We sell drives to makers of curtains, window openers, turning displays and small machines, and now want our own small DC worm gear motor.
It lies flat behind the customer's bracket and turns a hub in front of it.

1. Volume: 200,000 a year. A middle-priced product: cost matters, but so do returns.
2. Supply: 24 V DC through a slow 1 A fuse. Swapping the two leads reverses it.
3. Speed: 200 rpm unloaded, within 10%, and at least 150 rpm at 0.3 N m, in runs of a few minutes.
4. Peaks of 0.4 N m. A jammed load must not break it before the fuse blows.
5. With the power off, a load of up to 0.3 N m stays where it stopped.
6. The hub has an 8 mm bore, is 12 mm long and has a set screw on a flat, 7 mm over the flat. Side load is up to 40 N at the hub's middle.
7. The bracket is 2 mm plate. Four M4 screws enter from the front on a 28 x 40 mm rectangle. The shaft passes a 20 mm opening on the rectangle's long centreline, 11 mm inside one short side.
8. Room behind the bracket: 40 mm deep, 45 mm wide centred on the shaft, 130 mm long.
9. Mass under 400 g.
10. Dry rooms with household dust, no water (IP50).
11. The gears can be reached for regreasing with hand tools. A worn motor may be replaced whole.
12. Slower versions will follow, and the large tools should serve them too.
13. We are a small-motor maker. This volume pays for dies, but assemblers can't shim or adjust gears.

# The design

**What the shaft asks of the motor**

0.3 N m at 150 rpm is 4.7 W, and the fuse allows 24 W in. A small brushed motor likes about 6,000 rpm, so I need a ratio near 30. I carry 0.49 N m as design load on teeth and shaft, above the 0.4 N m asked, and 50 N of side load.

The load must stay put without power. Plain spur gears with a bevel pair would run backwards and need a strong brake. A worm with a small lead angle takes up most of the load by friction, so a small brake on the rotor will do.

**Getting the shaft onto the centreline**

The obvious layout is one worm stage of 30:1 with its wheel on the output shaft. The room is 22.5 mm either side of that shaft, and a 31 mm motor takes 15.5 mm of it. The worm could then be only 7 mm from the shaft. With a 6 mm worm the wheel would be 8 mm across, which leaves nothing around an 8 mm shaft. So the motor goes on the centreline, the worm wheel sits 9.67 mm to one side, and spur gears bring the motion back to the shaft, 38 mm from the motor wall.

The ratio is 16 x 38/20 = 30.4: a single-start worm on 16 teeth, then a 20-tooth pinion, a 17-tooth idler and a 38-tooth output gear. The idler only bridges the distance. The spurs sit above the worm. The pinion starts 6.6 mm above the wheel's underside, where its tips clear the worm by 0.4 mm; directly on the 5 mm wheel they would strike it.

**Holding, and surviving a jam**

The worm has module 0.7 on an 8.1 mm pitch diameter, so the lead angle is asin(0.7/8.1) = 5 degrees. It holds when friction exceeds 0.94 x tan 5° = 0.08. A 6 mm worm would need 0.11.

In a jam the motor draws about 4.3 A, and with the worm run in I estimate 2.6 N m at the shaft. On the wheel's 5.62 mm pitch radius that is 2,600 x 20/38 / 5.62 = 243 N, say 250 N. The wheel tooth then sees 250/(5 x 0.7 x 0.295) = 240 MPa. Acetal would strip, so the wheel is phosphor bronze, with a throat that wraps the worm. The worm is nitrided 42CrMo4, turned and polished. At 0.49 N m the same tooth sees about 44 MPa.

The spurs have module 0.6 and are sintered steel, which suits straight teeth at this volume. The wheel drives its pinion through a rounded hexagon. The output gear is pressed over a flat on the shaft.

**A box that needs no adjusting**

Housing and cover are zinc die castings: a 40 x 58 mm tub with 1.6 mm walls, and a plate with the four M4 bosses. I bore and ream the seats after casting. The output shaft runs in two 688 ball bearings 27.45 mm apart. With 50 N at the hub the upper one carries 50 x 39.5/27.45 = 72 N, plus its share of the gear force.

Wheel and idler turn on hardened pins. Pressed pins would be simpler, but the wheel stands in front of one motor screw and its throat keeps it from dropping straight past the worm. So the pins slide into blind seats in floor and cover and are trapped there. The wheel is lowered beside the worm, moved into mesh, and its pin dropped through. Fixed gaps replace shims: 0.3 mm of end play on the gears, 0.15 mm on the output shaft. A third pin seat is there for the slower ratios.

**The motor and its thrust**

The worm pushes along the rotor both ways. One 624 ball bearing takes it all. It stands 1.7 mm out of the front cap and enters a 1.66 mm deep register in the housing, so it centres the motor and two M3 screws nip its outer ring by 0.04 mm. The rear end carries little, so an oiled bronze bush does there.

The rotor is a five-slot stamped core, 20.4 mm across and 27 mm long, with five coils of 125 turns, in a 0.4 mm gap inside two ferrite magnets. The magnets are glued in a 31 mm steel tube that returns the flux. Two long screws between the magnets clamp the tube between zinc caps. A notch in the tube takes the grommet and the brush card's key, which times the brushes to the magnets.

I estimate 38.5 N mm per ampere, 0.07 A of idle current and 24/4.3 = 5.6 ohm. Unloaded the rotor turns at (24 - 0.4)/0.0385 = 613 rad/s, or 5,850 rpm.

The rotor shaft is cold-formed, hardened and ground. The commutator is stamped copper moulded into phenolic. Brush card and shaft sleeves are glass-filled PBT mouldings. Bearings, bush, pins, washers, brushes and short screws are bought.

**Order of assembly**

1. Core, sleeves, spacer and commutator go on the rotor shaft. The rotor is wound, fused, varnished, skimmed and balanced.
2. The rear cap gets its bush, card, brushes, terminals and grommet. Rotor, tube with magnets, front cap and tie screws follow.
3. The worm is pressed on while the shaft's rear tip is supported.
4. The housing goes over the worm and is screwed on from inside with a ball-end key.
5. Washer, wheel, pins, spacer, idler and upper washers go in, then the output shaft with gear and bearings, then 3 ml of grease.
6. The cover's four collars enter their seats just before the pins meet theirs, so nobody has to steer pins blind. Four M2 screws close it.

**Check against the brief**

- Volume and cost: the processes suit 200,000 a year; not costed. Returns depend on brush and gear life, still to be tested.
- Supply and reversing: run in, with a worm friction near 0.06, the gearing passes about 53% and gives 0.33 N m at 0.6 A. I check with 0.08, which leaves about 47%. Then 0.3 N m needs 300/(30.4 x 0.47) = 21 N mm, or 0.62 A, and 0.4 N m needs 0.8 A. Met by estimate, as a slow 1 A fuse carries 1.5 A for an hour (IEC 60127). Swapped leads reverse it.
- Speed: 5,850/30.4 = about 190 rpm unloaded, and about 168 rpm at 0.3 N m. Not shown yet: the unloaded speed has only 10 rpm to spare and the rotor's brake will take about 5 of them; the motor constant, and the speed with the brake fitted, are to be tested. If it runs slow, the coils must get fewer turns. Copper loss is 0.62² x 5.6 = 2.2 W; warming over a run is to be tested.
- Peaks: met. At 0.49 N m the teeth see 44 MPa on the wheel and 56 on the pinion; even cast phosphor bronze yields near 130, sintered steel higher. Jam: to be tested. It loads the teeth near their limit, so it is an accident and not a duty, and the fuse is essential. At 240 and 300 MPa they need hard-drawn bronze and hardened sintered steel, not specified yet; the blow of the stopping rotor is still to be added.
- Holding: missed, as the worm alone doesn't assure it. It relies on friction being higher at rest than in motion; the margin over 0.08 is modest and vibration can defeat it. It is no safety brake. Run in, the worm's 0.06 is below that 0.08, so a load that is moving when the power goes may run on. Before release the rotor must get a small friction brake, which the model below still lacks. With 0.3 N m on the shaft the wheel pushes the worm with 300 x 20/38 / 5.62 = 28 N, and at 0.06 that turns the rotor with 28 x 4.05 x (0.087 - 0.06/0.94) = 2.6 N mm. I would aim at 4 N mm. That costs 0.1 A, which leaves 0.4 N m at 0.9 A, about 5 rpm at the shaft and 2.4 W of heat while running. Still to be worked out are the brake's place, its spring, and a friction pair that keeps its torque through grease, heat and wear; then holding is to be tested.
- Hub: met. The shaft stands 14.6 mm out of its boss, with 13 mm of flat. Side load: met. At 50 N the upper bearing carries under 120 N, and a 688 bears over 500 N at rest; the shaft sees 12 MPa.
- Bracket: met. The boss is under 19 mm across where it enters the opening.
- Room: met, at 34.5 mm deep, 40 mm wide and 118 mm long.
- Mass: met by estimate, about 350 g; to be weighed.
- Dust: to be tested. The joint is flat metal without a gasket, and only a bearing shield closes the 0.5 mm gap round the shaft. If dust enters, both need seals.
- Regreasing: met. The motor must first come off its bracket, which covers the four cover screws; then pins and gears lift out by hand. Worn brushes mean a new motor.
- Slower versions: the third pin seat is provided in housing and cover; their gears are still to be designed.
- No shimming: the gaps are fixed, but their tolerances aren't added up yet. A 624 may be 0.12 mm narrow (ISO 492), which undoes the 0.04 mm nip, so it must be bought to a closer width. The price of fixed gaps is free play: the tooth clearances alone add up to about 1.8 degrees at the shaft.

design.py (build123d, millimetres) builds the pieces and their assembly, and ends with product, the parts list, where each made piece names the folder of its shop programs. Its other words: bodies: what moves as one, the first standing still; joins: how the copies of a body hold; joints: a tree, each at 0 in the pose drawn; flexible: thin and springy; couples: gears, screws, belts and cables; followers: pushed along until they touch; springs: their two ends; cables: drawn only; order: each copy with the way it comes from, and how far; show: about six seconds of the product at work; stands: false if it is held, hung or bolted down; mounted: what a wall, door or bench holds; in_place: wound, tied or threaded where it sits; yearly: how many are made in a year; spec: the ratings, loads, sizes and flows of such a product; harnesses: wires and cables with their ends, holds and runs, cut to length; fills: oil, gas, sand, potting or vacuum in a vessel, not drawn. Part 1 of 2:

FILE: design.py
"""Right-angle DC worm gear motor: 24 V, 30.4 : 1, about 190 rpm unloaded and 170 rpm at 0.33 N m."""
from functools import cache
from math import acos, asin, atan2, cos, degrees, pi, radians, sin, sqrt, tan

from build123d import *


UP = (Align.CENTER, Align.CENTER, Align.MIN)
DOWN = (Align.CENTER, Align.CENTER, Align.MAX)
CUT = Mode.SUBTRACT
PITCH = {2: 0.4, 2.5: 0.45, 3: 0.5, 4: 0.7}  # ISO metric coarse threads
CLEAR = {2: 2.2, 2.5: 2.7, 3: 3.4}  # ISO 273 clearance holes: fine, fine, medium
LEAST_DRAFT, DRAFT, BOSS_DRAFT = 0.6, 1, 3
SEAT_PLAY, END_PLAY, REAM_STOCK, REAM_ROOM, LEAD_IN = 0.2, 0.3, 0.2, 0.55, 0.3
VOLTS, AMPS = 24, 0.6

# Gear train
PRESSURE_ANGLE, BACKLASH = 20, 0.07  # each tooth is thinned by BACKLASH modules
WORM_M, WORM_PD, WORM_L, HUB_BORE = 0.7, 8.1, 11, 3.99  # one start, right hand
WORM_BORE, WORM_THINNING = 3.98, 0.08  # the bore is honed to its press fit, and the thread is thinned for backlash
ABUTMENT_D, WORM_CHAMFER = 6, 1  # worm hub and rotor spacer hold the bearing's inner ring between them
WHEEL_TEETH, WHEEL_D, WHEEL_W, WHEEL_HUB_D, WHEEL_L = 16, 13.2, 5, 9, 6.6
HEX_AF, HEX_R, HEX_GRIP = 5.4, 1.2, 0.015  # the flats drive, and the grip only centres the wheel
SPUR_M, PINION_TEETH, IDLER_TEETH, OUT_TEETH = 0.6, 20, 17, 38
PINION_W, IDLER_W, OUT_W = 4, 10.6, 5
WHEEL_PIN, GEAR_PIN, PIN_Z, GEAR_PLAY = (2.5, 18), (3, 24), 9, 0.03  # ISO 8734 pins
WASHER = (3.2, 7, 0.5)  # ISO 7089
SPACER_D, SPACER_BORE = 4.5, 3.1
LEAD_ANGLE = asin(WORM_M / WORM_PD)  # 5 degrees: the worm holds a load at rest, but is no safety brake
LEAD = pi * WORM_M / cos(LEAD_ANGLE)
WHEEL_PD = WHEEL_TEETH * LEAD / pi
THROAT_R = WORM_PD / 2 - WORM_M
RATIO = WHEEL_TEETH * OUT_TEETH / PINION_TEETH

# Housing and cover
BOX_W, BOX_L, BOX_H, BOX_R, BOX_Z = 40, 58, 25, 3, 6
WALL, FLOOR, POST_R, SEAT_D = 1.6, 2, 2.7, 7
PAD_W, PAD_H, PAD_T = 32, 23.7, 0.2  # flat seat of the motor
COVER_T, COVER_INSET, EDGE_R = 1.5, 0.15, 0.5
SCREW_M, SCREW_L, SCREW_HEAD, SCREW_INSET, SCREW_THREAD = 2, 10, (4, 1.6), 3, 9.5
COLLAR_D, COLLAR_H, COLLAR_SEAT = 4.02, 2.8, 4.1  # locate the cover before it meets the pins
MOUNT_M, MOUNT_X, MOUNT_Y, BOSS_D, BOSS_H = 4, 28, 40, 7.7, 2  # four ISO M4 for the user's bracket
MOUNT_MOUTH = 4.4
MOUNT_THREAD, CUP_D, CUP_H = 6.5, 6.8, 6.6  # the threads end blind
DOME_D, DOME_H, DOME_HOLE, OUT_Y = 19, 4.4, 9, 38
OUT_BEARING, MOTOR_BEARING = (8, 16, 5), (4, 13, 5)  # ISO 15 sizes 688 and 624, shielded
OUT_SEAT_D, MOTOR_SEAT_D = 16.01, 12.985  # H7 sliding and N7 press seat
SHAFT_PLAY, NIP = 0.15, 0.04  # end play of the output shaft; the housing nips the motor's bearing against the cap
RELIEF_D, RELIEF_H = 13, 0.3  # clears the inner ring
PIN_PLAY = 0.02  # the pins are trapped in blind seats and lift out

# Output shaft
SHAFT_D, SHAFT_OUT, SHAFT_FLAT, FLAT_L, FLAT_ANGLE, SHAFT_CHAMFER = 7.99, 14.6, 7, 13, 225, 0.4  # 8 h7
OUT_JOURNAL_D = 8.005  # k5
BODY_D, OUT_BORE, KEY_FLAT = 10.02, 10, 4.2  # the output gear is pressed on over a flat

# Motor; *_S is measured back from its front face
MOTOR_D, MOTOR_L, FRONT_RIM, REAR_RIM, MOTOR_ANGLE = 31, 57, 4.3, 2.7, 219
TUBE_BORE, TUBE_SEAT, SPIGOT_D, SPIGOT_L, SPIGOT_BORE, SPIGOT_PLAY = 28, 2.3, 28.5, 1.8, 25.6, 0.04
CAP_WALL, RIB_H, WORM_HOLE, LIP = 1.8, 1.2, 10.5, 1
FIX_M, FIX_L, FIX_HEAD, FIX_KEY, FIX_R = 3, 8, (5.7, 1.65), 2, 9.5  # motor screws
TIE_M, TIE_L, TIE_R = 2.5, 55, 12
TIE_WIRE, TIE_THREAD, TIE_HEAD, TIE_SLOT, TIE_SEAT_D, TIE_SEAT_S = 2.2, 8, (4.5, 1.8), (0.7, 0.9), 5, 2.2
TAIL_D, TAIL_H, TAIL_HOLE, TAIL_OUT = 10.5, 2.3, 4.8, 0.7
BUSH = (3, 6, 4)  # ISO 2795, in an H7 seat
ROTOR_SHAFT_D, ROTOR_SHAFT_L, JOURNAL_D, STEP_CHAMFER = 4.005, 78, 2.97, 0.4  # 4 k5 under the ball bearing
WORM_PILOT_D = 3.97  # the worm is tight under its hub only
KNURL_D, KNURL_L, KNURL_S = 4.08, 7, 30  # the core slides on from the front and is tight on this knurl only
TIP_D, TIP_L, TIP_CHAMFER = 2.5, 1.6, 0.3
MAGNET_D, MAGNET_L, MAGNET_ARC, AIR_GAP = 27.9, 30, 130, 0.4
SLOTS, CORE_D, CORE_L, CORE_S, CORE_BORE = 5, 20.4, 27, 11.2, 4.02
TOOTH_W, YOKE_D, SHOE_T, SLOT_MOUTH, SLOT_COAT, END_TURNS = 2.3, 7.6, 1, 1.6, 0.12, 5
SLEEVE_D, SLEEVE_BORE, SLEEVE_L = 6, 4.1, END_TURNS
COMM_D, COMM_L, COMM_BORE, BAND_D, BAND_Z, BAND_W = 8, 10.4, 3, 10.8, 2.7, 1.4
BAR_T, BAR_ARC, BAR_FROM, BAR_TO, CLAW, BAR_TRIM, SKIM = 0.6, 63, 2, 8.6, 0.7, 0.1, 0.1
TANG_W, HOOK_L, HOOK_GAP = 1.2, 1.8, 0.3
BRUSH_W, BRUSH_L, BRUSH_ANGLE, BRUSH_PLAY, BRUSH_WEAR = 3, 5, 50, 0.2, 2
PIGTAIL_D, PIGTAIL_R = 0.5, 0.6
SPRING_D, SPRING_WIRE, SPRING_L, SPRING_FREE = 2.4, 0.2, 3, 6
CARD_D, CARD_T, CARD_HOLE, STUD_D, STUD_R, STUD_HEAD = 27.6, 1.2, 9.4, 2, 10.5, (3.2, 0.8)
TERMINAL_W, TERMINAL_H, TERMINAL_T, TERMINAL_GRIP, FORK_W = 4.8, 4.2, 0.8, 0.06, 0.9
BARB, BARB_FROM, BARB_TO = 0.15, 1, 2
TAG_W, TAG_Z, TAG_HOLE, TAG_CORNER = 3.2, 5.2, 1, 0.35
NOTCH_W, NOTCH_L, GROMMET_LIP, GROMMET_HOLE, WIRE_PITCH = 6, 7, 1.1, 1.3, 2.4
WAIST_W, END_SQUEEZE = 6.7, 0.5  # notch and key squeeze the grommet by 10%
WIRE_D, STRANDS_D, STRIP_L = 1.55, 0.75, 5.5  # AWG22 leads


def polar(r, angle, centre=(0, 0)):
    return centre[0] + r * cos(radians(angle)), centre[1] + r * sin(radians(angle))


def heading(a, b):
    return degrees(atan2(b[1] - a[1], b[0] - a[0]))


# Places in plan
OUT_AT, SPARE_AT, IDLER_HEADING = (0, OUT_Y), (6.4, 22.4), 252  # the spare pin seat serves slower ratios
WORM_CD = (WORM_PD + WHEEL_PD) / 2
FIRST_CD, LAST_CD = SPUR_M * (PINION_TEETH + IDLER_TEETH) / 2, SPUR_M * (IDLER_TEETH + OUT_TEETH) / 2
IDLER_AT = polar(LAST_CD, IDLER_HEADING, OUT_AT)
WHEEL_AT = (-WORM_CD, IDLER_AT[1] - sqrt(FIRST_CD**2 - (WORM_CD + IDLER_AT[0]) ** 2))
PINS = {WHEEL_AT: WHEEL_PIN, IDLER_AT: GEAR_PIN, SPARE_AT: GEAR_PIN}
CORNERS = [(-1, -1), (1, -1), (1, 1), (-1, 1)]
SCREWS = [(i * (BOX_W / 2 - SCREW_INSET), BOX_L / 2 + j * (BOX_L / 2 - SCREW_INSET)) for i, j in CORNERS]
MOUNTS = [(i * MOUNT_X / 2, (BOX_L + j * MOUNT_Y) / 2) for i, j in CORNERS]
TIES = [(0, TIE_R), (0, -TIE_R)]
FIXES = [polar(FIX_R, a - MOTOR_ANGLE) for a in (0, 180)]
STUDS = [polar(STUD_R, BRUSH_ANGLE + a) for a in (90, 270)]

# Heights
AXIS_Z, SEAM_Z, FLOOR_Z = MOTOR_D / 2, BOX_Z + BOX_H, BOX_Z + FLOOR
WHEEL_Z = AXIS_Z - WHEEL_W / 2
SEAT_Z, IDLER_Z = WHEEL_Z - WASHER[2], WHEEL_Z + WHEEL_L
SPACER_L, FLOOR_SEAT = IDLER_Z - SEAT_Z, SEAT_Z - PIN_Z
OUT_GEAR_Z = IDLER_Z + IDLER_W - OUT_W - END_PLAY
WASHERS = [(*WHEEL_AT, SEAT_Z), (*WHEEL_AT, IDLER_Z + PINION_W + END_PLAY / 2), (*IDLER_AT, IDLER_Z + IDLER_W + END_PLAY / 2)]
COVER_SEATS = [(at, d, -CUP_H if at == WHEEL_AT else 0, PIN_Z + length + SHAFT_PLAY - SEAM_Z) for at, (d, length) in PINS.items()]  # place, pin, mouth, end
DOME_TOP = COVER_T + DOME_H
POCKET_H = DOME_TOP - LIP - RELIEF_H
BEARING_Z = [FLOOR_Z - OUT_BEARING[2], SEAM_Z + POCKET_H - SHAFT_PLAY - OUT_BEARING[2]]
SHAFT_L = SEAM_Z + DOME_TOP + SHAFT_OUT - BEARING_Z[0]
SHOULDERS = [OUT_BEARING[2], BEARING_Z[1] - BEARING_Z[0]]
JOURNALS = [(SHAFT_CHAMFER, SHOULDERS[0]), (SHOULDERS[1], SHOULDERS[1] + OUT_BEARING[2])]
FLATS = [(SHAFT_FLAT - SHAFT_D / 2, SHAFT_L - FLAT_L), (KEY_FLAT, OUT_GEAR_Z - BEARING_Z[0])]  # D-shaft 8 x 7 for the user's hub; flat and stop of the output gear

# Along and across the motor
FIX_Y = 2.7  # the seat of the motor screws' heads
TUBE_L = MOTOR_L - FRONT_RIM - REAR_RIM
REAR_T, FRONT_T = REAR_RIM + SPIGOT_L, FRONT_RIM + SPIGOT_L
CARD_S = MOTOR_L - REAR_T
BEARING_S = FRONT_RIM - LIP - MOTOR_BEARING[2]  # it stands out of the cap, centres the motor and takes the worm's thrust both ways
REGISTER_L = -BEARING_S - NIP
COMM_S = CORE_S + CORE_L + SLEEVE_L
BUSH_S = MOTOR_L + TAIL_H - LIP - BUSH[2]
TIP_S = MOTOR_L + TAIL_H + TAIL_OUT - ROTOR_SHAFT_L
WORM_HUB_L = BEARING_S - TIP_S - WORM_L
ROTOR_DIAMETERS = [WORM_PILOT_D, ROTOR_SHAFT_D, KNURL_D, ROTOR_SHAFT_D, JOURNAL_D, TIP_D]
ROTOR_STEPS = [0, WORM_L, KNURL_S - TIP_S, KNURL_S + KNURL_L - TIP_S, COMM_S - TIP_S, ROTOR_SHAFT_L - TIP_L, ROTOR_SHAFT_L]
ROTOR_SPACER_L = CORE_S - SLEEVE_L - BEARING_S - MOTOR_BEARING[2]
GROMMET_S = FRONT_RIM + TUBE_L - NOTCH_L
BAR_ANGLE = BRUSH_ANGLE  # a brush bridges two bars while their coil faces a pole
TUNNEL = BRUSH_W + BRUSH_PLAY
BRUSH_Z = CARD_T + TUNNEL / 2
BRUSH_BACK = round(sqrt(COMM_D**2 - BRUSH_W**2) / 2 + BRUSH_L, 1)
TERMINAL_R = BRUSH_BACK + SPRING_L


def gear_outline(module, teeth):
    """Involute teeth, the first centred on +x."""
    pitch_r, alpha = module * teeth / 2, radians(PRESSURE_ANGLE)
    base, root, tip = pitch_r * cos(alpha), pitch_r - 1.25 * module, pitch_r + module

    def half_angle(r):
        roll = acos(min(1, base / r))
        return degrees((pi / 2 - BACKLASH) / teeth + tan(alpha) - alpha - tan(roll) + roll)

    start = max(base, root + 0.4 * module)
    flank = [polar(r, half_angle(r)) for r in (start + (tip - start) * (k / 4) ** 1.5 for k in range(5))]
    with BuildSketch() as tooth:
        with BuildLine():
            Line((0, 0), flank[0])
            Spline(flank)
            mirror(about=Plane.XZ)
            ThreePointArc(flank[-1], (tip, 0), polar(tip, -half_angle(tip)))
        make_face()
    with BuildSketch() as outline:
        Circle(root)
        with PolarLocations(0, teeth):
            add(tooth.sketch)
        fillet([v for v in outline.vertices() if abs(Vector(v).length - root) < 0.001], 0.3 * module)
    return outline.sketch


def edges_at(builder, z):
    return builder.edges().filter_by_position(Axis.Z, z - 0.01, z + 0.01)


def drilled(d, depth, pilot, pilot_depth):
    """The room of a tapped or reamed blind hole, down from z = 0."""
    with BuildPart() as room:
        Cylinder(d / 2, depth, align=DOWN)
        Cylinder(pilot / 2, pilot_depth, align=DOWN)
        with Locations((0, 0, -pilot_depth)):
            Cone(0, pilot / 2, pilot / 2 * tan(radians(20)), align=DOWN)
    return room.part


def tapped(m, depth):
    return drilled(m, depth, m - PITCH[m], depth + 3 * PITCH[m])


def mouth(d):
    """The room of a 90 degree countersink, down from z = 0."""
    return Cone(d / 4, d / 2, d / 4, align=DOWN, mode=Mode.PRIVATE)


def make_ring(bore, outside, length, edge=0):
    with BuildPart() as ring:
        Cylinder(outside / 2, length, align=UP)
        if edge:
            chamfer(ring.edges().filter_by(GeomType.CIRCLE), edge)
        Hole(bore / 2)
    return ring.part


@cache
def housing_casting():
    """The tub before its holes; z = 0 is the underside of the bearing boss."""
    with BuildPart() as tub:
        with BuildSketch(Plane.XY.offset(SEAM_Z)):
            with Locations((0, BOX_L / 2)):
                RectangleRounded(BOX_W, BOX_L, BOX_R)
        extrude(amount=-BOX_H, taper=DRAFT)
        fillet(tub.edges().group_by(Axis.Z)[0], 2 * EDGE_R)
        with Locations((0, -PAD_T, SEAM_Z)):
            Box(PAD_W, WALL, PAD_H, align=(Align.CENTER, Align.MIN, Align.MAX))
        with BuildSketch(Plane.XY.offset(BOX_Z)):  # lower bearing boss
            with Locations(OUT_AT):
                Circle(OUT_BEARING[1] / 2 + FLOOR)
        extrude(amount=-BOX_Z, taper=BOSS_DRAFT)
        fillet(tub.edges(Select.LAST).filter_by(Plane.XY), EDGE_R)
        with BuildSketch(Plane.XY.offset(SEAM_Z)) as room:  # leaves a post in each corner
            with Locations((0, BOX_L / 2)):
                Rectangle(BOX_W - 2 * WALL, BOX_L - 2 * WALL)
                with GridLocations(BOX_W, BOX_L, 2, 2):
                    RectangleRounded(2 * (SCREW_INSET + POST_R), 2 * (SCREW_INSET + POST_R), POST_R, mode=CUT)
            fillet([v for v in room.vertices() if min(BOX_W / 2 - abs(v.X), v.Y, BOX_L - v.Y) < WALL + 0.01], 1)
        extrude(amount=FLOOR - BOX_H, taper=DRAFT, mode=CUT)
        with BuildSketch(Plane.XY.offset(FLOOR_Z)):  # pin seats
            with Locations(*PINS):
                Circle(SEAT_D / 2)
        extrude(amount=SEAT_Z - FLOOR_Z, taper=BOSS_DRAFT)
        with BuildSketch(Plane.XY.offset(FLOOR_Z)):  # almost upright pad behind the motor's bearing and screws
            with Locations((0, FIX_Y + (AXIS_Z - FLOOR_Z) * tan(radians(LEAST_DRAFT)))):
                Rectangle(2 * FIX_R + FIX_HEAD[0], WALL, align=DOWN[1:])
        extrude(amount=AXIS_Z + MOTOR_BEARING[1] / 2 + WALL - FLOOR_Z, taper=LEAST_DRAFT)
        fillet(edges_at(tub, FLOOR_Z), EDGE_R)
    return tub.part


def make_housing():
    with BuildPart() as housing:
        add(housing_casting())
        with Locations((*OUT_AT, FLOOR_Z)):
            Cylinder(OUT_SEAT_D / 2, OUT_BEARING[2], align=DOWN, mode=CUT)
        with BuildSketch(Plane.XY.offset(BEARING_Z[0])), Locations(OUT_AT):
            Circle(RELIEF_D / 2)
        extrude(amount=FLOOR - BEARING_Z[0], taper=BOSS_DRAFT, mode=CUT)
        for at, (d, _) in PINS.items():
            with Locations((*at, SEAT_Z)):
                add(drilled(d + PIN_PLAY, FLOOR_SEAT, d - REAM_STOCK, FLOOR_SEAT + REAM_ROOM), mode=CUT)
        with Locations([(*at, SEAM_Z) for at in SCREWS]):
            add(tapped(SCREW_M, SCREW_THREAD), mode=CUT)
            Cylinder(COLLAR_SEAT / 2, COLLAR_H + SEAT_PLAY, align=DOWN, mode=CUT)
        with BuildSketch(Plane.XZ.offset(PAD_T)), Locations((0, AXIS_Z)):
            Circle(WORM_HOLE / 2)
            with PolarLocations(FIX_R, 2):
                Circle(CLEAR[FIX_M] / 2)
        extrude(amount=-FIX_Y - LIP, mode=CUT)
        with BuildSketch(Plane.XZ.offset(PAD_T)), Locations((0, AXIS_Z)):  # H7 register of the motor's bearing
            Circle(MOTOR_BEARING[1] / 2)
        extrude(amount=-REGISTER_L, mode=CUT)
    return housing.part


@cache
def cover_casting():
    """The cover as cast, with only its screw holes; z = 0 lies on the housing."""
    oval = (Vector(MOUNTS[0]) + Vector(WHEEL_AT)) / 2  # one boss is drawn out over the worm wheel's pin
    with BuildPart() as cover:
        with BuildSketch(), Locations((0, BOX_L / 2)):
            RectangleRounded(BOX_W - 2 * COVER_INSET, BOX_L - 2 * COVER_INSET, BOX_R - COVER_INSET)
        extrude(amount=COVER_T, taper=BOSS_DRAFT)
        with BuildSketch(Plane.XY.offset(COVER_T)):
            with Locations(*MOUNTS[1:], IDLER_AT, SPARE_AT):
                Circle(BOSS_D / 2)
            SlotCenterPoint(oval, WHEEL_AT, BOSS_D)
        extrude(amount=BOSS_H, taper=BOSS_DRAFT)
        fillet(cover.edges().group_by(Axis.Z)[-1], EDGE_R)
        with BuildSketch(Plane.XY.offset(COVER_T)), Locations(OUT_AT):
            Circle(DOME_D / 2)
        extrude(amount=DOME_H, taper=BOSS_DRAFT)
        fillet(cover.edges().group_by(Axis.Z)[-1], 2 * EDGE_R)
        fillet(edges_at(cover, COVER_T), 0.4)
        with BuildSketch():
            with Locations(MOUNTS[1:]):
                Circle(CUP_D / 2)
            SlotCenterPoint(oval, WHEEL_AT, CUP_D)
        extrude(amount=-CUP_H, taper=DRAFT)
        fillet(cover.edges(Select.LAST).filter_by(Plane.XY), 0.4)
        with Locations(SCREWS):
            Cylinder(COLLAR_D / 2, COLLAR_H, align=DOWN)
            chamfer(edges_at(cover, -COLLAR_H), LEAD_IN)
            Hole(CLEAR[SCREW_M] / 2)
    return cover.part


def make_cover():
    with BuildPart() as cover:
        add(cover_casting())
        with Locations(OUT_AT):
            Cylinder(OUT_SEAT_D / 2, POCKET_H, align=UP, mode=CUT)
            Cylinder(RELIEF_D / 2, POCKET_H + RELIEF_H, align=UP, mode=CUT)
            Hole(DOME_HOLE / 2)
        for at, d, start, end in COVER_SEATS:
            with Locations(Location((*at, start), (180, 0, 0))):
                Cylinder((d + PIN_PLAY) / 2, end - start, align=DOWN, mode=CUT)
                Cylinder(d / 2 - 0.25, end - start + REAM_ROOM, align=DOWN, mode=CUT)
                add(mouth(d + 2 * LEAD_IN), mode=CUT)
        with Locations([(*at, COVER_T + BOSS_H) for at in MOUNTS]):
            add(tapped(MOUNT_M, MOUNT_THREAD), mode=CUT)
            add(mouth(MOUNT_MOUTH), mode=CUT)
    return cover.part


def make_worm():
    tip, root, slope = WORM_PD / 2 + WORM_M, WORM_PD / 2 - 1.25 * WORM_M, tan(radians(PRESSURE_ANGLE))
    flank = [(r, LEAD / 4 + WORM_THINNING / 2 + (r - WORM_PD / 2) * slope) for r in (root, tip + 0.2)]
    with BuildPart() as groove:
        with BuildLine():
            Helix(LEAD, LEAD, WORM_PD / 2)
        with BuildSketch(Plane.XZ):
            Polygon(*[(r, -z) for r, z in flank], *flank[::-1], align=None)
        sweep(is_frenet=True)
    with BuildPart() as worm:
        Cylinder(tip, WORM_L, align=UP, rotation=(0, 0, 90))
        chamfer(worm.edges().filter_by(GeomType.CIRCLE), WORM_CHAMFER)
        for turn in range(-1, int(WORM_L / LEAD) + 2):
            with Locations((0, 0, turn * LEAD)):
                add(groove.part, mode=CUT)
        Cylinder(ABUTMENT_D / 2, WORM_L + WORM_HUB_L, align=UP)
        Hole(WORM_BORE / 2)
    return worm.part


def hexagon(grip=0):
    with BuildSketch() as outline:
        RegularPolygon((HEX_AF - grip) / 2, 6, major_radius=False)
        fillet(outline.vertices(), HEX_R - grip / 2)
    return outline.sketch


def wheel_flank(z, side):
    """What the worm's thread generates on the wheel at z from its middle plane: a flank of the gap on +x, from the root outward."""
    points, slope, rise = [], tan(radians(PRESSURE_ANGLE)), LEAD / (2 * pi)
    deepest, floor = [sqrt((WORM_PD / 2 + k * WORM_M) ** 2 - z**2) for k in (0.7, 1.25)]
    for k in range(6):
        across = deepest - (deepest - WORM_CD + WHEEL_D / 2) * k / 5
        r, depth = sqrt(across**2 + z**2), across - WORM_PD / 2
        along = side * (LEAD / 4 + BACKLASH * WORM_M - (r - WORM_PD / 2) * slope) + rise * asin(z / r)
        contact = depth / (side * slope * across / r + rise * z / r**2)
        points.append(Vector(WORM_CD - across, contact, z).rotate(Axis.Z, degrees(2 * (along - contact) / WHEEL_PD)))
    return [Vector(WORM_CD - floor, points[0].Y - side * 0.1 * WORM_M, z), *points]


def make_worm_wheel():
    """Throated: the teeth wrap the worm and touch it along lines. z = 0 is level with the worm's axis."""
    sections = []
    for k in range(-3, 4):
        left, right = [wheel_flank(k * (WHEEL_W + 0.1) / 6, side) for side in (1, -1)]
        with BuildLine() as gap:
            Spline(left[1:])
            Spline(right[1:])
            Polyline(left[1], left[0], right[0], right[1])
            Line(left[-1], right[-1])
        sections.append(Wire(gap.edges()))
    with BuildPart() as wheel:
        Cylinder(WHEEL_D / 2, WHEEL_W)
        Torus(WORM_CD, THROAT_R, mode=CUT)
        with PolarLocations(0, WHEEL_TEETH, 180 / WHEEL_TEETH):
            add(Solid.make_loft(sections), mode=CUT)
        with Locations((0, 0, -WHEEL_W / 2)):
            Cylinder(WHEEL_HUB_D / 2, WHEEL_L, align=UP)
        extrude(hexagon(HEX_GRIP), WHEEL_L, both=True, mode=CUT)
        with Locations((0, 0, WHEEL_L - WHEEL_W / 2)):
            add(mouth(HEX_AF + 2 * LEAD_IN), mode=CUT)
    return wheel.part


def make_wheel_pinion():
    with BuildPart() as pinion:
        extrude(hexagon(), WHEEL_L)
        with BuildSketch(Plane.XY.offset(WHEEL_L)):
            add(gear_outline(SPUR_M, PINION_TEETH))
        extrude(amount=PINION_W)
        Hole((WHEEL_PIN[0] + GEAR_PLAY) / 2)
    return pinion.part


def make_idler_gear():
    """The pinion drives its lower end, and its upper end drives the output gear."""
    with BuildPart() as idler:
        extrude(gear_outline(SPUR_M, IDLER_TEETH), IDLER_W)
        Hole((GEAR_PIN[0] + GEAR_PLAY) / 2)
    return idler.part


def keyed_bore():
    with BuildSketch() as bore:
        Circle(OUT_BORE / 2)
        split(bisect_by=Plane.YZ.offset(KEY_FLAT), keep=Keep.BOTTOM)
    return bore.sketch


def make_output_gear():
    with BuildPart() as gear:
        extrude(gear_outline(SPUR_M, OUT_TEETH), OUT_W)
        extrude(keyed_bore(), OUT_W, mode=CUT)
    return gear.part


def make_output_shaft():
    with BuildPart() as shaft:
        Cylinder(SHAFT_D / 2, SHAFT_L, align=UP)
        chamfer(shaft.edges().filter_by(GeomType.CIRCLE), SHAFT_CHAMFER)
        with Locations((0, 0, SHOULDERS[0])):
            Cylinder(BODY_D / 2, SHOULDERS[1] - SHOULDERS[0], align=UP)
        chamfer(shaft.edges().filter_by(GeomType.CIRCLE).group_by(SortBy.RADIUS)[-1], SHAFT_CHAMFER / 2)
        for start, end in JOURNALS:
            with Locations((0, 0, start)):
                Cylinder(OUT_JOURNAL_D / 2, end - start, align=UP)
        with Locations([(x, 0, z) for x, z in FLATS]):
            Box(BODY_D, BODY_D, SHAFT_L, align=(Align.MIN, Align.CENTER, Align.MIN), mode=CUT)
    return shaft.part


def front_cap_casting():
    """z = 0 lies on the gearbox."""
    with BuildPart() as cap:
        with BuildSketch(Plane.XY.offset(FRONT_RIM)):
            Circle(MOTOR_D / 2)
        extrude(amount=-FRONT_RIM, taper=DRAFT)
        Cylinder((SPIGOT_D - SPIGOT_PLAY) / 2, FRONT_T, align=UP)
        with BuildSketch(Plane.XY.offset(FRONT_T)) as hollow:  # a rib carries the motor screws
            Circle(SPIGOT_BORE / 2)
            Rectangle(MOTOR_D, 2 * FIX_M, rotation=-MOTOR_ANGLE, mode=CUT)
            Circle(MOTOR_BEARING[1] / 2)
            fillet(hollow.vertices(), 0.8)
        extrude(amount=-SPIGOT_L, taper=BOSS_DRAFT, mode=CUT)
        with BuildSketch(Plane.XY.offset(FRONT_T)):  # room for the end turns
            Circle(SPIGOT_BORE / 2)
        extrude(amount=RIB_H - SPIGOT_L, taper=BOSS_DRAFT, mode=CUT)
        with BuildSketch(Plane.XY.offset(FRONT_RIM)):  # pockets
            Circle(SPIGOT_BORE / 2 - 0.3)
            Circle(MOTOR_BEARING[1] / 2 + CAP_WALL, mode=CUT)
            Rectangle(MOTOR_D, 2 * FIX_M + 0.6, rotation=-MOTOR_ANGLE, mode=CUT)
            Rectangle(TIE_SEAT_D + 2 * LIP, MOTOR_D, mode=CUT)
            offset(amount=-0.8)
            offset(amount=0.8)
        extrude(amount=CAP_WALL - FRONT_RIM, taper=BOSS_DRAFT, mode=CUT)
        fillet(edges_at(cap, CAP_WALL), EDGE_R)
        with Locations(TIES):
            Cylinder(TIE_SEAT_D / 2, TIE_SEAT_S, align=UP, mode=CUT)
            Hole(CLEAR[TIE_M] / 2)
        Hole(WORM_HOLE / 2)
    return cap.part


def make_front_cap():
    with BuildPart() as cap:
        add(front_cap_casting())
        Cylinder(MOTOR_SEAT_D / 2, FRONT_RIM - LIP, align=UP, mode=CUT)
        Cone(MOTOR_SEAT_D / 2 + LEAD_IN / 2, MOTOR_SEAT_D / 2, LEAD_IN, align=UP, mode=CUT)
        with Locations(FIXES):
            Hole(FIX_M / 2)
    return cap.part


def rear_cap_casting():
    """z = 0 carries the brush card."""
    with BuildPart() as cap:
        with Locations((0, 0, SPIGOT_L)):
            Cylinder(MOTOR_D / 2, REAR_RIM, align=UP)
        with BuildSketch(Plane.XY.offset(REAR_T)):
            Circle(TAIL_D / 2)
        extrude(amount=TAIL_H, taper=BOSS_DRAFT)
        fillet(cap.edges().filter_by(Plane.XY).filter_by_position(Axis.Z, REAR_T - 0.01, MOTOR_L), EDGE_R)
        Cylinder((SPIGOT_D - SPIGOT_PLAY) / 2, SPIGOT_L, align=UP)
        with BuildSketch() as hollow:  # leaves lugs for tie screws and studs
            Circle(SPIGOT_BORE / 2)
            with PolarLocations(TIE_R + 2, 2, 90):
                SlotCenterToCenter(4, 2 * TIE_M, mode=CUT)
            with PolarLocations(STUD_R + 2, 2, BRUSH_ANGLE + 90):
                SlotCenterToCenter(4, STUD_HEAD[0], mode=CUT)
            offset(amount=-0.8)
            offset(amount=0.8)
        extrude(amount=REAR_T - CAP_WALL, taper=BOSS_DRAFT, mode=CUT)
        with BuildSketch(Plane.XY.offset(REAR_T - CAP_WALL)):  # hub of the bush
            Circle(BUSH[1] / 2 + CAP_WALL)
        extrude(amount=BUSH_S - MOTOR_L + CAP_WALL, taper=BOSS_DRAFT)
        fillet(edges_at(cap, REAR_T - CAP_WALL), 0.4)
        Hole(TAIL_HOLE / 2)
    return cap.part


def rear_cap_machined():
    with BuildPart() as cap:
        add(rear_cap_casting())
        Cylinder(BUSH[1] / 2, REAR_T + TAIL_H - LIP, align=UP, mode=CUT)
        with Locations(TIES):
            Hole(TIE_M / 2)
    return cap.part


def make_rear_cap():
    with BuildPart() as cap:
        add(rear_cap_machined())
        with Locations([(*at, -CARD_T) for at in STUDS]):  # studs riveted over the brush card
            Cylinder(STUD_D / 2, CARD_T, align=UP)
            Cylinder(STUD_HEAD[0] / 2, STUD_HEAD[1], align=DOWN)
    return cap.part


def make_tie_screw():
    with BuildPart() as screw:
        Cylinder(TIE_HEAD[0] / 2, TIE_HEAD[1], align=UP)  # ISO 1207 cheese head
        chamfer(screw.edges().sort_by(Axis.Z)[-1], TIP_CHAMFER)
        Cylinder(TIE_WIRE / 2, TIE_L, align=DOWN)
        with Locations((0, 0, -TIE_L)):
            Cylinder(TIE_M / 2, TIE_THREAD, align=UP)
        chamfer(screw.edges().sort_by(Axis.Z)[0], TIP_CHAMFER)
        with Locations((0, 0, TIE_HEAD[1])):
            Box(TIE_HEAD[0], *TIE_SLOT, align=DOWN, mode=CUT)
    return screw.part


def make_motor_tube(notch=NOTCH_W):
    with BuildPart() as tube:
        add(make_ring(TUBE_BORE, MOTOR_D, TUBE_L))
        with Locations((0, 0, 0), (0, 0, TUBE_L)):
            Cylinder(SPIGOT_D / 2, 2 * TUBE_SEAT, mode=CUT)
        with BuildSketch(Plane.YZ), Locations((0, TUBE_L)):  # notch for the grommet
            SlotCenterToCenter(2 * NOTCH_L, notch, rotation=90)
        extrude(amount=MOTOR_D, mode=CUT)
    return tube.part


def make_magnet(stock=0):
    inner, outer = CORE_D / 2 + AIR_GAP - stock, MAGNET_D / 2 + stock
    with BuildPart() as magnet:
        with BuildSketch(Plane.XZ.rotated((0, 0, -MAGNET_ARC / 2))), Locations((inner, 0)):
            Rectangle(outer - inner, MAGNET_L, align=Align.MIN)
        revolve(revolution_arc=MAGNET_ARC)
        chamfer(magnet.edges().filter_by(Axis.Z), 0.4 + stock)
    return magnet.part


def make_rotor_shaft():
    with BuildPart() as shaft:
        for d, start, end in zip(ROTOR_DIAMETERS, ROTOR_STEPS, ROTOR_STEPS[1:]):
            with Locations((0, 0, start)):
                Cylinder(d / 2, end - start, align=UP)  # the knurl is drawn plain
        step = edges_at(shaft, COMM_S - TIP_S).sort_by(SortBy.RADIUS)[-1]
        chamfer(step, STEP_CHAMFER)
        ends = shaft.edges().sort_by(Axis.Z)
        chamfer([ends[0], ends[-1]], TIP_CHAMFER)
    return shaft.part


def slot_outline(coat=0):
    with BuildSketch() as slots:
        Circle(CORE_D / 2 - SHOE_T - coat)
        Circle(YOKE_D / 2 + coat, mode=CUT)
        with PolarLocations(CORE_D / 4, SLOTS):
            Rectangle(CORE_D / 2, TOOTH_W + 2 * coat, mode=CUT)
        fillet(slots.vertices(), 0.7 - coat)
    return slots.sketch


def make_rotor_core():
    with BuildPart() as core:
        with BuildSketch():
            Circle(CORE_D / 2)
            Circle(CORE_BORE / 2, mode=CUT)
            add(slot_outline(), mode=CUT)
            with PolarLocations(CORE_D / 2, SLOTS, 180 / SLOTS):
                Rectangle(4 * SHOE_T, SLOT_MOUTH, mode=CUT)
        extrude(amount=CORE_L)
    return core.part


def make_shaft_sleeve():
    """Keeps the end turns off the shaft; z = 0 lies on the core."""
    with BuildPart() as sleeve:
        with BuildSketch():
            Circle(SLEEVE_D / 2)
        extrude(amount=SLEEVE_L, taper=LEAST_DRAFT)
        Cone(SLEEVE_BORE / 2 + SLEEVE_L * tan(radians(LEAST_DRAFT)), SLEEVE_BORE / 2, SLEEVE_L, align=UP, mode=CUT)
    return sleeve.part


def make_winding():
    """Five lap coils of 125 turns, each round two teeth; between two coils the wire loops through a bar's hook."""
    with BuildPart() as loop:
        with BuildSketch(Plane.XZ.rotated((0, 0, -BAR_ARC / 4))), Locations((COMM_D / 2 + SKIM, 0)):
            Rectangle(HOOK_GAP, BAR_T + HOOK_GAP / 2, align=Align.MIN)
        revolve(revolution_arc=BAR_ARC / 2)
        add(make_commutator_bar(), mode=CUT)
    with BuildPart() as winding:
        with Locations((0, 0, -END_TURNS), (0, 0, CORE_L)):
            add(make_ring(SLEEVE_D + 0.1, CORE_D - 2 * SHOE_T, END_TURNS))
        for k, radius in ((-1, 2.4), (0, 1)):
            fillet([edges_at(winding, z).sort_by(SortBy.RADIUS)[k] for z in (-END_TURNS, CORE_L + END_TURNS)], radius)
        extrude(slot_outline(SLOT_COAT), CORE_L, dir=(0, 0, 1))  # drawn solid, though wire fills under half of it
        with Locations((0, 0, COMM_S - CORE_S)), PolarLocations(0, SLOTS, BAR_ANGLE):
            add(loop.part)
    return winding.part


def bar_section(rim=0, folded=False):
    """Tang, track and claw, as (radius, z); the tang is folded to a hook."""
    r, claw, bend = COMM_D / 2 + SKIM - BAR_T / 2, CLAW + rim, (BAR_T + HOOK_GAP) / 2
    fold = bend + BAR_T / 2
    start = fold if folded else 2 * fold - pi * bend - HOOK_L - rim
    with BuildSketch() as section:
        with BuildLine():
            FilletPolyline((r, start), (r, BAR_TO + BAR_T), (r - claw, BAR_TO + BAR_T + claw), radius=1.5 * BAR_T)
            if folded:
                CenterArc((r + bend, fold), bend, 180, 180)
                Line((r + 2 * bend, fold), (r + 2 * bend, HOOK_L))
        trace(line_width=BAR_T)
    return section.sketch


@cache
def make_commutator_bar(rim=0, folded=True, skimmed=True):
    """rim: how far the trimmed edges stand beyond their nominal place."""
    arc = BAR_ARC + degrees(4 * rim / COMM_D)
    with BuildPart() as bar:
        with BuildSketch(Plane.XZ.rotated((0, 0, -arc / 2))):
            add(bar_section(rim, folded))
            if skimmed:
                with Locations((COMM_D / 2, BAND_Z + BAND_W)):
                    Rectangle(BAR_T, COMM_L, align=Align.MIN, mode=CUT)
        revolve(revolution_arc=arc)
        with BuildSketch(Plane.YZ), Locations((0, (BAR_FROM + BAR_TO) / 2)):
            Rectangle(COMM_D, BAR_TO - BAR_FROM)
            Rectangle(TANG_W, 3 * COMM_L)
        extrude(amount=COMM_D, mode=Mode.INTERSECT)
    return bar.part


def make_commutator_hub():
    """A band and the claws hold the bars down; the nose backs the hooks while they are fused."""
    with BuildPart() as hub:
        for reach in (-BAND_Z, COMM_L - BAND_Z):
            with BuildSketch(Plane.XY.offset(BAND_Z)):
                Circle(COMM_D / 2 - 0.15)
            extrude(amount=reach, taper=DRAFT)
        with BuildSketch(Plane.XY.offset(BAND_Z)):
            Circle(BAND_D / 2)
        extrude(amount=BAND_W / 2, both=True, taper=DRAFT)
        Hole(COMM_BORE / 2)
        with PolarLocations(0, SLOTS):
            add(make_commutator_bar(BAR_TRIM, folded=False, skimmed=False), mode=CUT)
    return hub.part


def make_brush_card():
    with BuildPart() as card:
        add(make_ring(CARD_HOLE, MOTOR_D - SEAT_PLAY, CARD_T))  # a key fills the end of the tube's notch, and so times the brushes to the magnets
        with Locations((0, 0, SEAT_PLAY - SPIGOT_L)):
            add(make_ring(SPIGOT_D + SEAT_PLAY, MOTOR_D - SEAT_PLAY, SPIGOT_L))
        Box(MOTOR_D, NOTCH_W - SEAT_PLAY, MOTOR_D, rotation=(0, 0, BRUSH_ANGLE), align=(Align.MIN, Align.CENTER, Align.CENTER), mode=Mode.INTERSECT)
        Cylinder(CARD_D / 2, CARD_T, align=UP)
        with BuildSketch(Plane.XY.offset(CARD_T)):  # brush boxes, wider round the terminals
            Rectangle(CARD_D, TUNNEL + 2 * CARD_T)
            with PolarLocations(TERMINAL_R + CARD_T, 2):
                Rectangle(4 * CARD_T, TERMINAL_W + 2 * CARD_T)
            Circle(CARD_D / 2 - 0.1, mode=Mode.INTERSECT)
            Rectangle(CARD_HOLE + 0.2, CARD_D, mode=CUT)
        extrude(amount=TUNNEL + 0.9, taper=DRAFT)
        with BuildSketch(Plane.XY.offset(CARD_T)):  # fence that keeps the long lead off the rotor
            with BuildLine(mode=Mode.PRIVATE):
                arc = CenterArc((0, 0), BAND_D / 2 + CARD_T, 85, 55)
            SlotArc(arc, CARD_T)
        extrude(amount=TAG_Z + WIRE_D / 2, taper=DRAFT)
        with Locations((0, 0, BRUSH_Z)):
            Box(CARD_D, TUNNEL, TUNNEL, mode=CUT)
        with BuildSketch(Plane.XY.offset(CARD_T)), PolarLocations(TERMINAL_R + TERMINAL_T / 2, 2):
            Rectangle(TERMINAL_T, TERMINAL_W - TERMINAL_GRIP)  # grips the terminal's edges
        extrude(amount=TAG_Z, mode=CUT)
        Hole(CARD_HOLE / 2)
        with PolarLocations(STUD_R, 2, 90):
            Hole((STUD_D + SEAT_PLAY) / 2)
        with BuildSketch(), PolarLocations(TIE_R + 2, 2, BRUSH_ANGLE + 90):
            SlotCenterToCenter(4, TIE_M + 0.5)
        extrude(amount=CARD_T, mode=CUT)
    return card.part


def make_terminal():
    """A fork that seats the spring and straddles the pigtail, with a tag for the lead."""
    with BuildPart() as terminal:
        with BuildSketch() as flat:
            Rectangle(TERMINAL_W, TERMINAL_H, align=UP[1:])
            Rectangle(TAG_W, TAG_Z + TAG_W / 2, align=UP[1:])
            fillet(flat.vertices(), TAG_CORNER)
            barb = [(TERMINAL_W / 2, BARB_FROM), (TERMINAL_W / 2 + BARB, BARB_TO)]  # bites into the card
            Polygon(*barb, *[(-x, y) for x, y in barb[::-1]], align=None)
            SlotCenterToCenter(TUNNEL, FORK_W, rotation=90, mode=CUT)
            with Locations((0, TAG_Z)):
                Circle(TAG_HOLE / 2, mode=CUT)
        extrude(amount=TERMINAL_T)
    return terminal.part


def make_brush():
    with BuildPart() as brush:
        with Locations((0, 0, BRUSH_BACK)):
            Box(BRUSH_W, BRUSH_W, BRUSH_L, align=DOWN)
        Cylinder(COMM_D / 2, COMM_L, rotation=(90, 0, 0), mode=CUT)
    return brush.part


def make_pigtail():
    """One turn inside the spring pays out as the brush wears; the end lies against a prong of the fork."""
    angle = -degrees(acos((FORK_W - PIGTAIL_D) / 2 / PIGTAIL_R))
    turn = [(*polar(PIGTAIL_R, angle + 45 * k), PIGTAIL_D / 2 + (SPRING_L - PIGTAIL_D) * k / 8) for k in range(1, 8)]
    start, fork, end = [(*polar(PIGTAIL_R, angle), z) for z in (0, SPRING_L, SPRING_L + TERMINAL_T)]
    with BuildPart() as pigtail:
        with BuildLine():
            Spline(start, *turn, fork, tangents=[(0, 0, 1)] * 2)
            Line(fork, end)
        with BuildSketch(), Locations(start):
            Circle(PIGTAIL_D / 2)
        sweep()
    return pigtail.part


def make_grommet():
    """As moulded, before tube, key and leads squeeze it; curved about z, and the leads pass along x."""
    inner, outer, end = TUBE_BORE / 2 - LIP, MOTOR_D / 2 + LIP, CARD_S - CARD_T - GROMMET_S + END_SQUEEZE
    with BuildPart() as grommet:
        with BuildSketch(Plane.YZ), Locations((0, NOTCH_L)):
            SlotCenterToCenter(2 * NOTCH_L, NOTCH_W + 2 * GROMMET_LIP, rotation=90)
        extrude(amount=MOTOR_D)
        with BuildSketch(Plane.XZ):
            Polygon((inner, -NOTCH_W), (outer, -NOTCH_W), (outer, end), (inner, end), align=None)
        revolve(mode=Mode.INTERSECT)
        with Locations((0, 0, FRONT_RIM - GROMMET_S)):
            add(make_motor_tube(WAIST_W), mode=CUT)
        with BuildSketch(Plane.YZ), PolarLocations(WIRE_PITCH / 2, 2):
            Circle(GROMMET_HOLE / 2)
        extrude(amount=MOTOR_D, mode=CUT)
    return grommet.part


def make_gear_pin(d, length):
    with BuildPart() as pin:
        Cylinder(d / 2, length, align=UP)  # ISO 8734
        chamfer(pin.edges().filter_by(GeomType.CIRCLE), 0.2)
    return pin.part


def make_bearing(bore, outside, width):
    """Inner and outer ring."""
    race = bore + 0.32 * (outside - bore)
    return make_ring(bore, race, width), make_ring(race + 0.4, outside, width, 0.3)  # without balls and shields


def make_cover_screw():
    """ISO 7045 pan head with a cross recess."""
    head_d, head_h = SCREW_HEAD
    with BuildPart() as screw:
        Cylinder(head_d / 2, head_h, align=UP)
        fillet(screw.edges().sort_by(Axis.Z)[-1], 0.55 * head_h)
        Cylinder(SCREW_M / 2, SCREW_L, align=DOWN)
        chamfer(screw.edges().sort_by(Axis.Z)[0], 0.12 * SCREW_M)
        for plane in (Plane.XZ, Plane.YZ):
            with BuildSketch(plane), Locations((0, head_h)):
                Trapezoid(0.65 * head_d, 0.7 * head_h, 55, rotation=180, align=UP[1:])
            extrude(amount=0.14 * SCREW_M, both=True, mode=CUT)
        with Locations((0, 0, head_h)):
            Cone(0.1 * SCREW_M, 0.36 * SCREW_M, 0.7 * head_h, align=DOWN, mode=CUT)
    return screw.part


def make_motor_screw():
    """ISO 7380 button head: a ball-end key reaches it over the tub's far wall."""
    with BuildPart() as screw:
        Cylinder(FIX_HEAD[0] / 2, FIX_HEAD[1], align=UP)
        fillet(screw.edges().sort_by(Axis.Z)[-1], 0.85 * FIX_HEAD[1])
        Cylinder(FIX_M / 2, FIX_L, align=DOWN)
        chamfer(screw.edges().sort_by(Axis.Z)[0], TIP_CHAMFER)
        with BuildSketch(Plane.XY.offset(FIX_HEAD[1])):
            RegularPolygon(FIX_KEY / 2, 6, major_radius=False)
        extrude(amount=-0.65 * FIX_HEAD[1], mode=CUT)
    return screw.part


def meshed(at, teeth, mate_at, mate_teeth, mate_angle):
    """The angle at which a gear's teeth stand in its mate's gaps."""
    line = heading(mate_at, at)
    return line + 180 + 180 / teeth - (mate_angle - line) * mate_teeth / teeth


def motor(s, angle=0):
    """A place on the motor's axis: z to the rear, x toward the grommet."""
    return Location((0, -PAD_T - s, AXIS_Z), (90, 0, MOTOR_ANGLE + angle))


def point(place, x=0, y=0, z=0):
    return list((place * Pos(x, y, z)).position)


def way(place, x=0, y=0, z=0):
    return list((place * Pos(x, y, z)).position - place.position)

IDLER_ANGLE = meshed(IDLER_AT, IDLER_TEETH, OUT_AT, OUT_TEETH, FLAT_ANGLE)
WHEEL_ANGLE = meshed(WHEEL_AT, PINION_TEETH, IDLER_AT, IDLER_TEETH, IDLER_ANGLE)
WORM_ANGLE = 180 - MOTOR_ANGLE + WHEEL_ANGLE * WHEEL_TEETH + 360 * (PAD_T + TIP_S + WHEEL_AT[1]) / LEAD
HOLDERS = [motor(CARD_S - BRUSH_Z, BRUSH_ANGLE + a) * Rot(0, 90, -90) for a in (0, 180)]  # z outward, y to the front

if __name__ == "__main__":
    out_inner, out_outer = make_bearing(*OUT_BEARING)
    motor_inner, motor_outer = make_bearing(*MOTOR_BEARING)
    assembly = Compound(children=[
        Location() * make_housing(),  # Housing-1
        Location((0, 0, SEAM_Z)) * make_cover(),  # Cover-1
        *[Location((*at, SEAM_Z + COVER_T)) * make_cover_screw() for at in SCREWS],  # Cover screw
        Location((*WHEEL_AT, PIN_Z)) * make_gear_pin(*WHEEL_PIN),  # Wheel pin-1
        Location((*IDLER_AT, PIN_Z)) * make_gear_pin(*GEAR_PIN),  # Gear pin-1
        *[Location(at) * make_ring(*WASHER) for at in WASHERS],  # Thrust washer
        Location((*WHEEL_AT, AXIS_Z), WHEEL_ANGLE) * make_worm_wheel(),  # Worm wheel-1
        Location((*WHEEL_AT, WHEEL_Z), WHEEL_ANGLE) * make_wheel_pinion(),  # Wheel pinion-1
        Location((*IDLER_AT, SEAT_Z)) * make_ring(SPACER_BORE, SPACER_D, SPACER_L),  # Gear spacer-1
        Location((*IDLER_AT, IDLER_Z), IDLER_ANGLE) * make_idler_gear(),  # Idler gear-1
        Location((*OUT_AT, OUT_GEAR_Z), FLAT_ANGLE) * make_output_gear(),  # Output gear-1
        Location((*OUT_AT, BEARING_Z[0]), FLAT_ANGLE) * make_output_shaft(),  # Output shaft-1
        *[Location((*OUT_AT, z)) * out_inner for z in BEARING_Z],  # Output bearing inner
        *[Location((*OUT_AT, z)) * out_outer for z in BEARING_Z],  # Output bearing outer
        *[Location((x, FIX_Y, AXIS_Z), (-90, 0, 0)) * make_motor_screw() for x in (-FIX_R, FIX_R)],  # Motor screw
        motor(0) * make_front_cap(),  # Front cap-1
        motor(FRONT_RIM) * make_motor_tube(),  # Motor tube-1
        motor(CARD_S) * make_rear_cap(),  # Rear cap-1
        *[motor(TIE_SEAT_S) * Location(at, (180, 0, 0)) * make_tie_screw() for at in TIES],  # Tie screw
        *[motor(CORE_S + (CORE_L - MAGNET_L) / 2, a) * make_magnet() for a in (0, 180)],  # Magnet
        motor(BEARING_S) * motor_inner,  # Motor bearing inner-1
        motor(BEARING_S) * motor_outer,  # Motor bearing outer-1
        motor(BUSH_S) * make_ring(*BUSH, 0.2),  # Rear bush-1
        motor(TIP_S) * make_rotor_shaft(),  # Rotor shaft-1
        motor(TIP_S, WORM_ANGLE) * make_worm(),  # Worm-1
        motor(BEARING_S + MOTOR_BEARING[2]) * make_ring(HUB_BORE, ABUTMENT_D, ROTOR_SPACER_L),  # Rotor spacer-1
        *[place * make_shaft_sleeve() for place in (motor(CORE_S) * Rot(180, 0, 0), motor(CORE_S + CORE_L))],  # Shaft sleeve
        motor(CORE_S) * make_rotor_core(),  # Rotor core-1
        motor(CORE_S) * make_winding(),  # Winding-1
        motor(COMM_S, BAR_ANGLE) * make_commutator_hub(),  # Commutator hub-1
        *[motor(COMM_S, BAR_ANGLE + k * 360 / SLOTS) * make_commutator_bar() for k in range(SLOTS)],  # Commutator bar
        motor(CARD_S, BRUSH_ANGLE) * Rot(180, 0, 0) * make_brush_card(),  # Brush card-1
        *[place * make_brush() for place in HOLDERS],  # Brush
        *[place * Pos(0, 0, BRUSH_BACK) * make_pigtail() for place in HOLDERS],  # Brush pigtail
        *[place * Pos(0, 0, BRUSH_BACK) * make_ring(SPRING_D - 2 * SPRING_WIRE, SPRING_D, SPRING_L) for place in HOLDERS],  # Brush spring
        *[place * Pos(0, -TUNNEL / 2, TERMINAL_R) * make_terminal() for place in HOLDERS],  # Terminal
        motor(GROMMET_S) * make_grommet(),  # Grommet-1
    ])


def made(name, material, finish, **more):
    return {name: {"folder": name.lower().replace(" ", "_"), "material": material, "finish": finish, **more}}


def dowel(name, d, length, grams):
    return {name: {"bought": f"hardened dowel pin {d} m6 x {length}, steel, ISO 8734", "material": "hardened steel, 60 HRC", "finish": "ground steel", "grams": grams}}


def tie_thread(male, at, z, length):
    return {"male": male, "d": TIE_M, "pitch": PITCH[TIE_M], "from": [*at, z], "to": [*at, z + length]}


def lead(n, colour, net, side, inside, outside, lengths):
    """From its terminal through the grommet to a stripped end."""
    holder, grommet, level, curve = HOLDERS[n - 1], motor(GROMMET_S), motor(CARD_S - CARD_T - TAG_Z), Spline(*map(tuple, outside))
    return {
        "name": f"{colour} lead", "after": "Grommet-1",
        "ends": {"tag": {"on": f"Terminal-{n}", "by": "solder", "at": point(holder, 0, TAG_Z - TUNNEL / 2, TERMINAL_R), "out": way(holder, x=0.6 * side, z=-0.8)},
                 "supply": {"by": "open", "at": outside[-1], "out": list(-(curve % 1))}},
        "holds": {"grommet": {"by": "Grommet-1", "at": point(grommet, (MOTOR_D + TUBE_BORE) / 4, side * WIRE_PITCH / 2), "along": way(grommet, x=1)}},
        "runs": [{"via": ["tag", lengths[0], *[point(level, *polar(*at)) for at in inside], "grommet"], "dressed": True},
                 {"via": ["grommet", lengths[1], *[list(curve @ (k / 40)) for k in range(39)], "supply"], "dressed": True}],
        "wires": [[net, "supply.1", "tag.1", f"AWG22 {colour}", AMPS]],
    }


def stripped(outside):
    """The tinned strands that stand out of a lead's insulation."""
    along = (Vector(outside[-1]) - Vector(outside[-2])).normalized()
    return {"d": STRANDS_D, "finish": "tin", "through": [["frame", list(Vector(outside[-1]) + along * s), list(along)] for s in (0, STRIP_L)]}


def copies(name, count):
    return [f"{name}-{n + 1}" for n in range(count)]


def put(names, side, travel):
    return {"put": names, "from": side, "travel": travel}


ABOVE, BELOW, FRONT, REAR = [0, 0, 1], [0, 0, -1], [0, 1, 0], [0, -1, 0]
BARS, SLEEVES = copies("Commutator bar", SLOTS), copies("Shaft sleeve", 2)
BRUSH_UNIT = "motor carbon brush 3 x 3 x 5 with copper pigtail, 24 V 1.5 A"
SIDES = list(enumerate(HOLDERS, 1))
RED_WAY = [[-24.5, -42, 3], [-35.5, -35.5, 2], [-46, -29, 1.5], [-52, -25.5, 2], [-56.5, -22, 6], [-60, -14, 4.5], [-60, -5, 1], [-56, -1.5, 1], [-49.5, -3.5, 2],
           [-46, -13.5, 3.5], [-46, -23.5, 5.5], [-48, -28.5, 6], [-52, -29.5, 5.5], [-55.5, -26.5, 3.5], [-59.5, -16.5, 1.5], [-58.5, -10.5, 4.5], [-58, -2.5, 6.5], [-57, 11, 6], [-54.5, 24, 5]]
BLACK_WAY = [[-25, -39.5, 3], [-34.5, -34, 2], [-44.5, -28, 1.5], [-51, -24, 2.5], [-55, -20.5, 6.5], [-60, -12.5, 6.5], [-61, -3, 2], [-56.5, 2, 2], [-49, 0, 3.5],
             [-44.5, -11.5, 5.5], [-44.5, -22, 7], [-49, -28.5, 7.5], [-55.5, -24.5, 3.5], [-58, -16, 1.5], [-56.5, -9.5, 4.5], [-55.5, -2.5, 6.5], [-54, 8.5, 6], [-52, 19.5, 5]]

product = {
    "name": "DC worm gear motor 24 V, 200 rpm",
    "yearly": 200000,
    "pieces": {
        **made("Housing", "zinc", "zinc"),
        **made("Cover", "zinc", "zinc"),
        **made("Worm", "alloy steel 42CrMo4", "steel"),
        **made("Worm wheel", "phosphor bronze", "bronze"),
        **made("Wheel pinion", "sintered steel", "steel"),
        **made("Idler gear", "sintered steel", "steel"),
        **made("Output gear", "sintered steel", "steel"),
        **made("Output shaft", "steel C45", "steel"),
        **made("Gear spacer", "brass C360", "brass"),
        **made("Front cap", "zinc", "zinc"),
        **made("Rear cap", "zinc", "zinc", set=True, threads=[tie_thread(False, at, 0, REAR_T) for at in TIES]),
        **made("Tie screw", "cold-heading steel C10C", "zinc steel", threads=[tie_thread(True, (0, 0), -TIE_L, TIE_THREAD)]),
        **made("Motor tube", "mild steel S235", "black paint"),
        **made("Magnet", "ceramic ferrite magnet", "dark grey"),
        **made("Rotor shaft", "stainless steel 420", "steel"),
        **made("Rotor spacer", "brass C360", "brass"),
        **made("Rotor core", "electrical steel M400-50A", "steel"),
        **made("Winding", "copper winding", "copper"),
        **made("Shaft sleeve", "PBT-GF30 V0", "white plastic"),
        **made("Commutator hub", "bakelite", "brown plastic"),
        **made("Commutator bar", "copper ETP", "copper", set=True),
        **made("Brush card", "PBT-GF30 V0", "black plastic"),
        **made("Brush spring", "stainless steel 304", "steel"),
        **made("Terminal", "brass C260", "tin"),
        **made("Grommet", "rubber NBR", "black rubber"),
        "Brush": {"bought": BRUSH_UNIT, "material": "carbon graphite", "finish": "black", "grams": 0.12},
        "Brush pigtail": {"bought": BRUSH_UNIT, "material": "copper rope", "finish": "copper", "grams": 0.008, "flexible": True},
        "Cover screw": {"bought": f"ISO7045 M{SCREW_M}x{SCREW_L}", "finish": "chrome"},
        "Motor screw": {"bought": f"ISO7380 M{FIX_M}x{FIX_L}"},
        **dowel("Wheel pin", *WHEEL_PIN, 0.7),
        **dowel("Gear pin", *GEAR_PIN, 1.3),
        "Thrust washer": {"bought": "ISO7089 M3"},
        "Output bearing inner": {"bought": "BEARING 688"},
        "Output bearing outer": {"bought": "BEARING 688"},
        "Motor bearing inner": {"bought": "BEARING 624"},
        "Motor bearing outer": {"bought": "BEARING 624"},
        "Rear bush": {"bought": "sintered bronze bush 3 x 6 x 4", "material": "sintered bronze SINT-A50, oil-soaked", "finish": "bronze", "grams": 0.56},
    },
    "bodies": {
        "frame": ["Housing-1"],  # it takes the gear spacer and the washers, which are free to turn on their pins
        "rotor": ["Rotor shaft-1", "Worm-1", "Motor bearing inner-1", "Rotor spacer-1", "Rotor core-1", *SLEEVES, "Winding-1", "Commutator hub-1", *BARS],
        "wheel": ["Worm wheel-1", "Wheel pinion-1"],
        "idler": ["Idler gear-1"],
        "output": ["Output shaft-1", "Output gear-1", *copies("Output bearing inner", 2)],
        **{f"brush {n}": [f"Brush-{n}"] for n, _ in SIDES},
    },
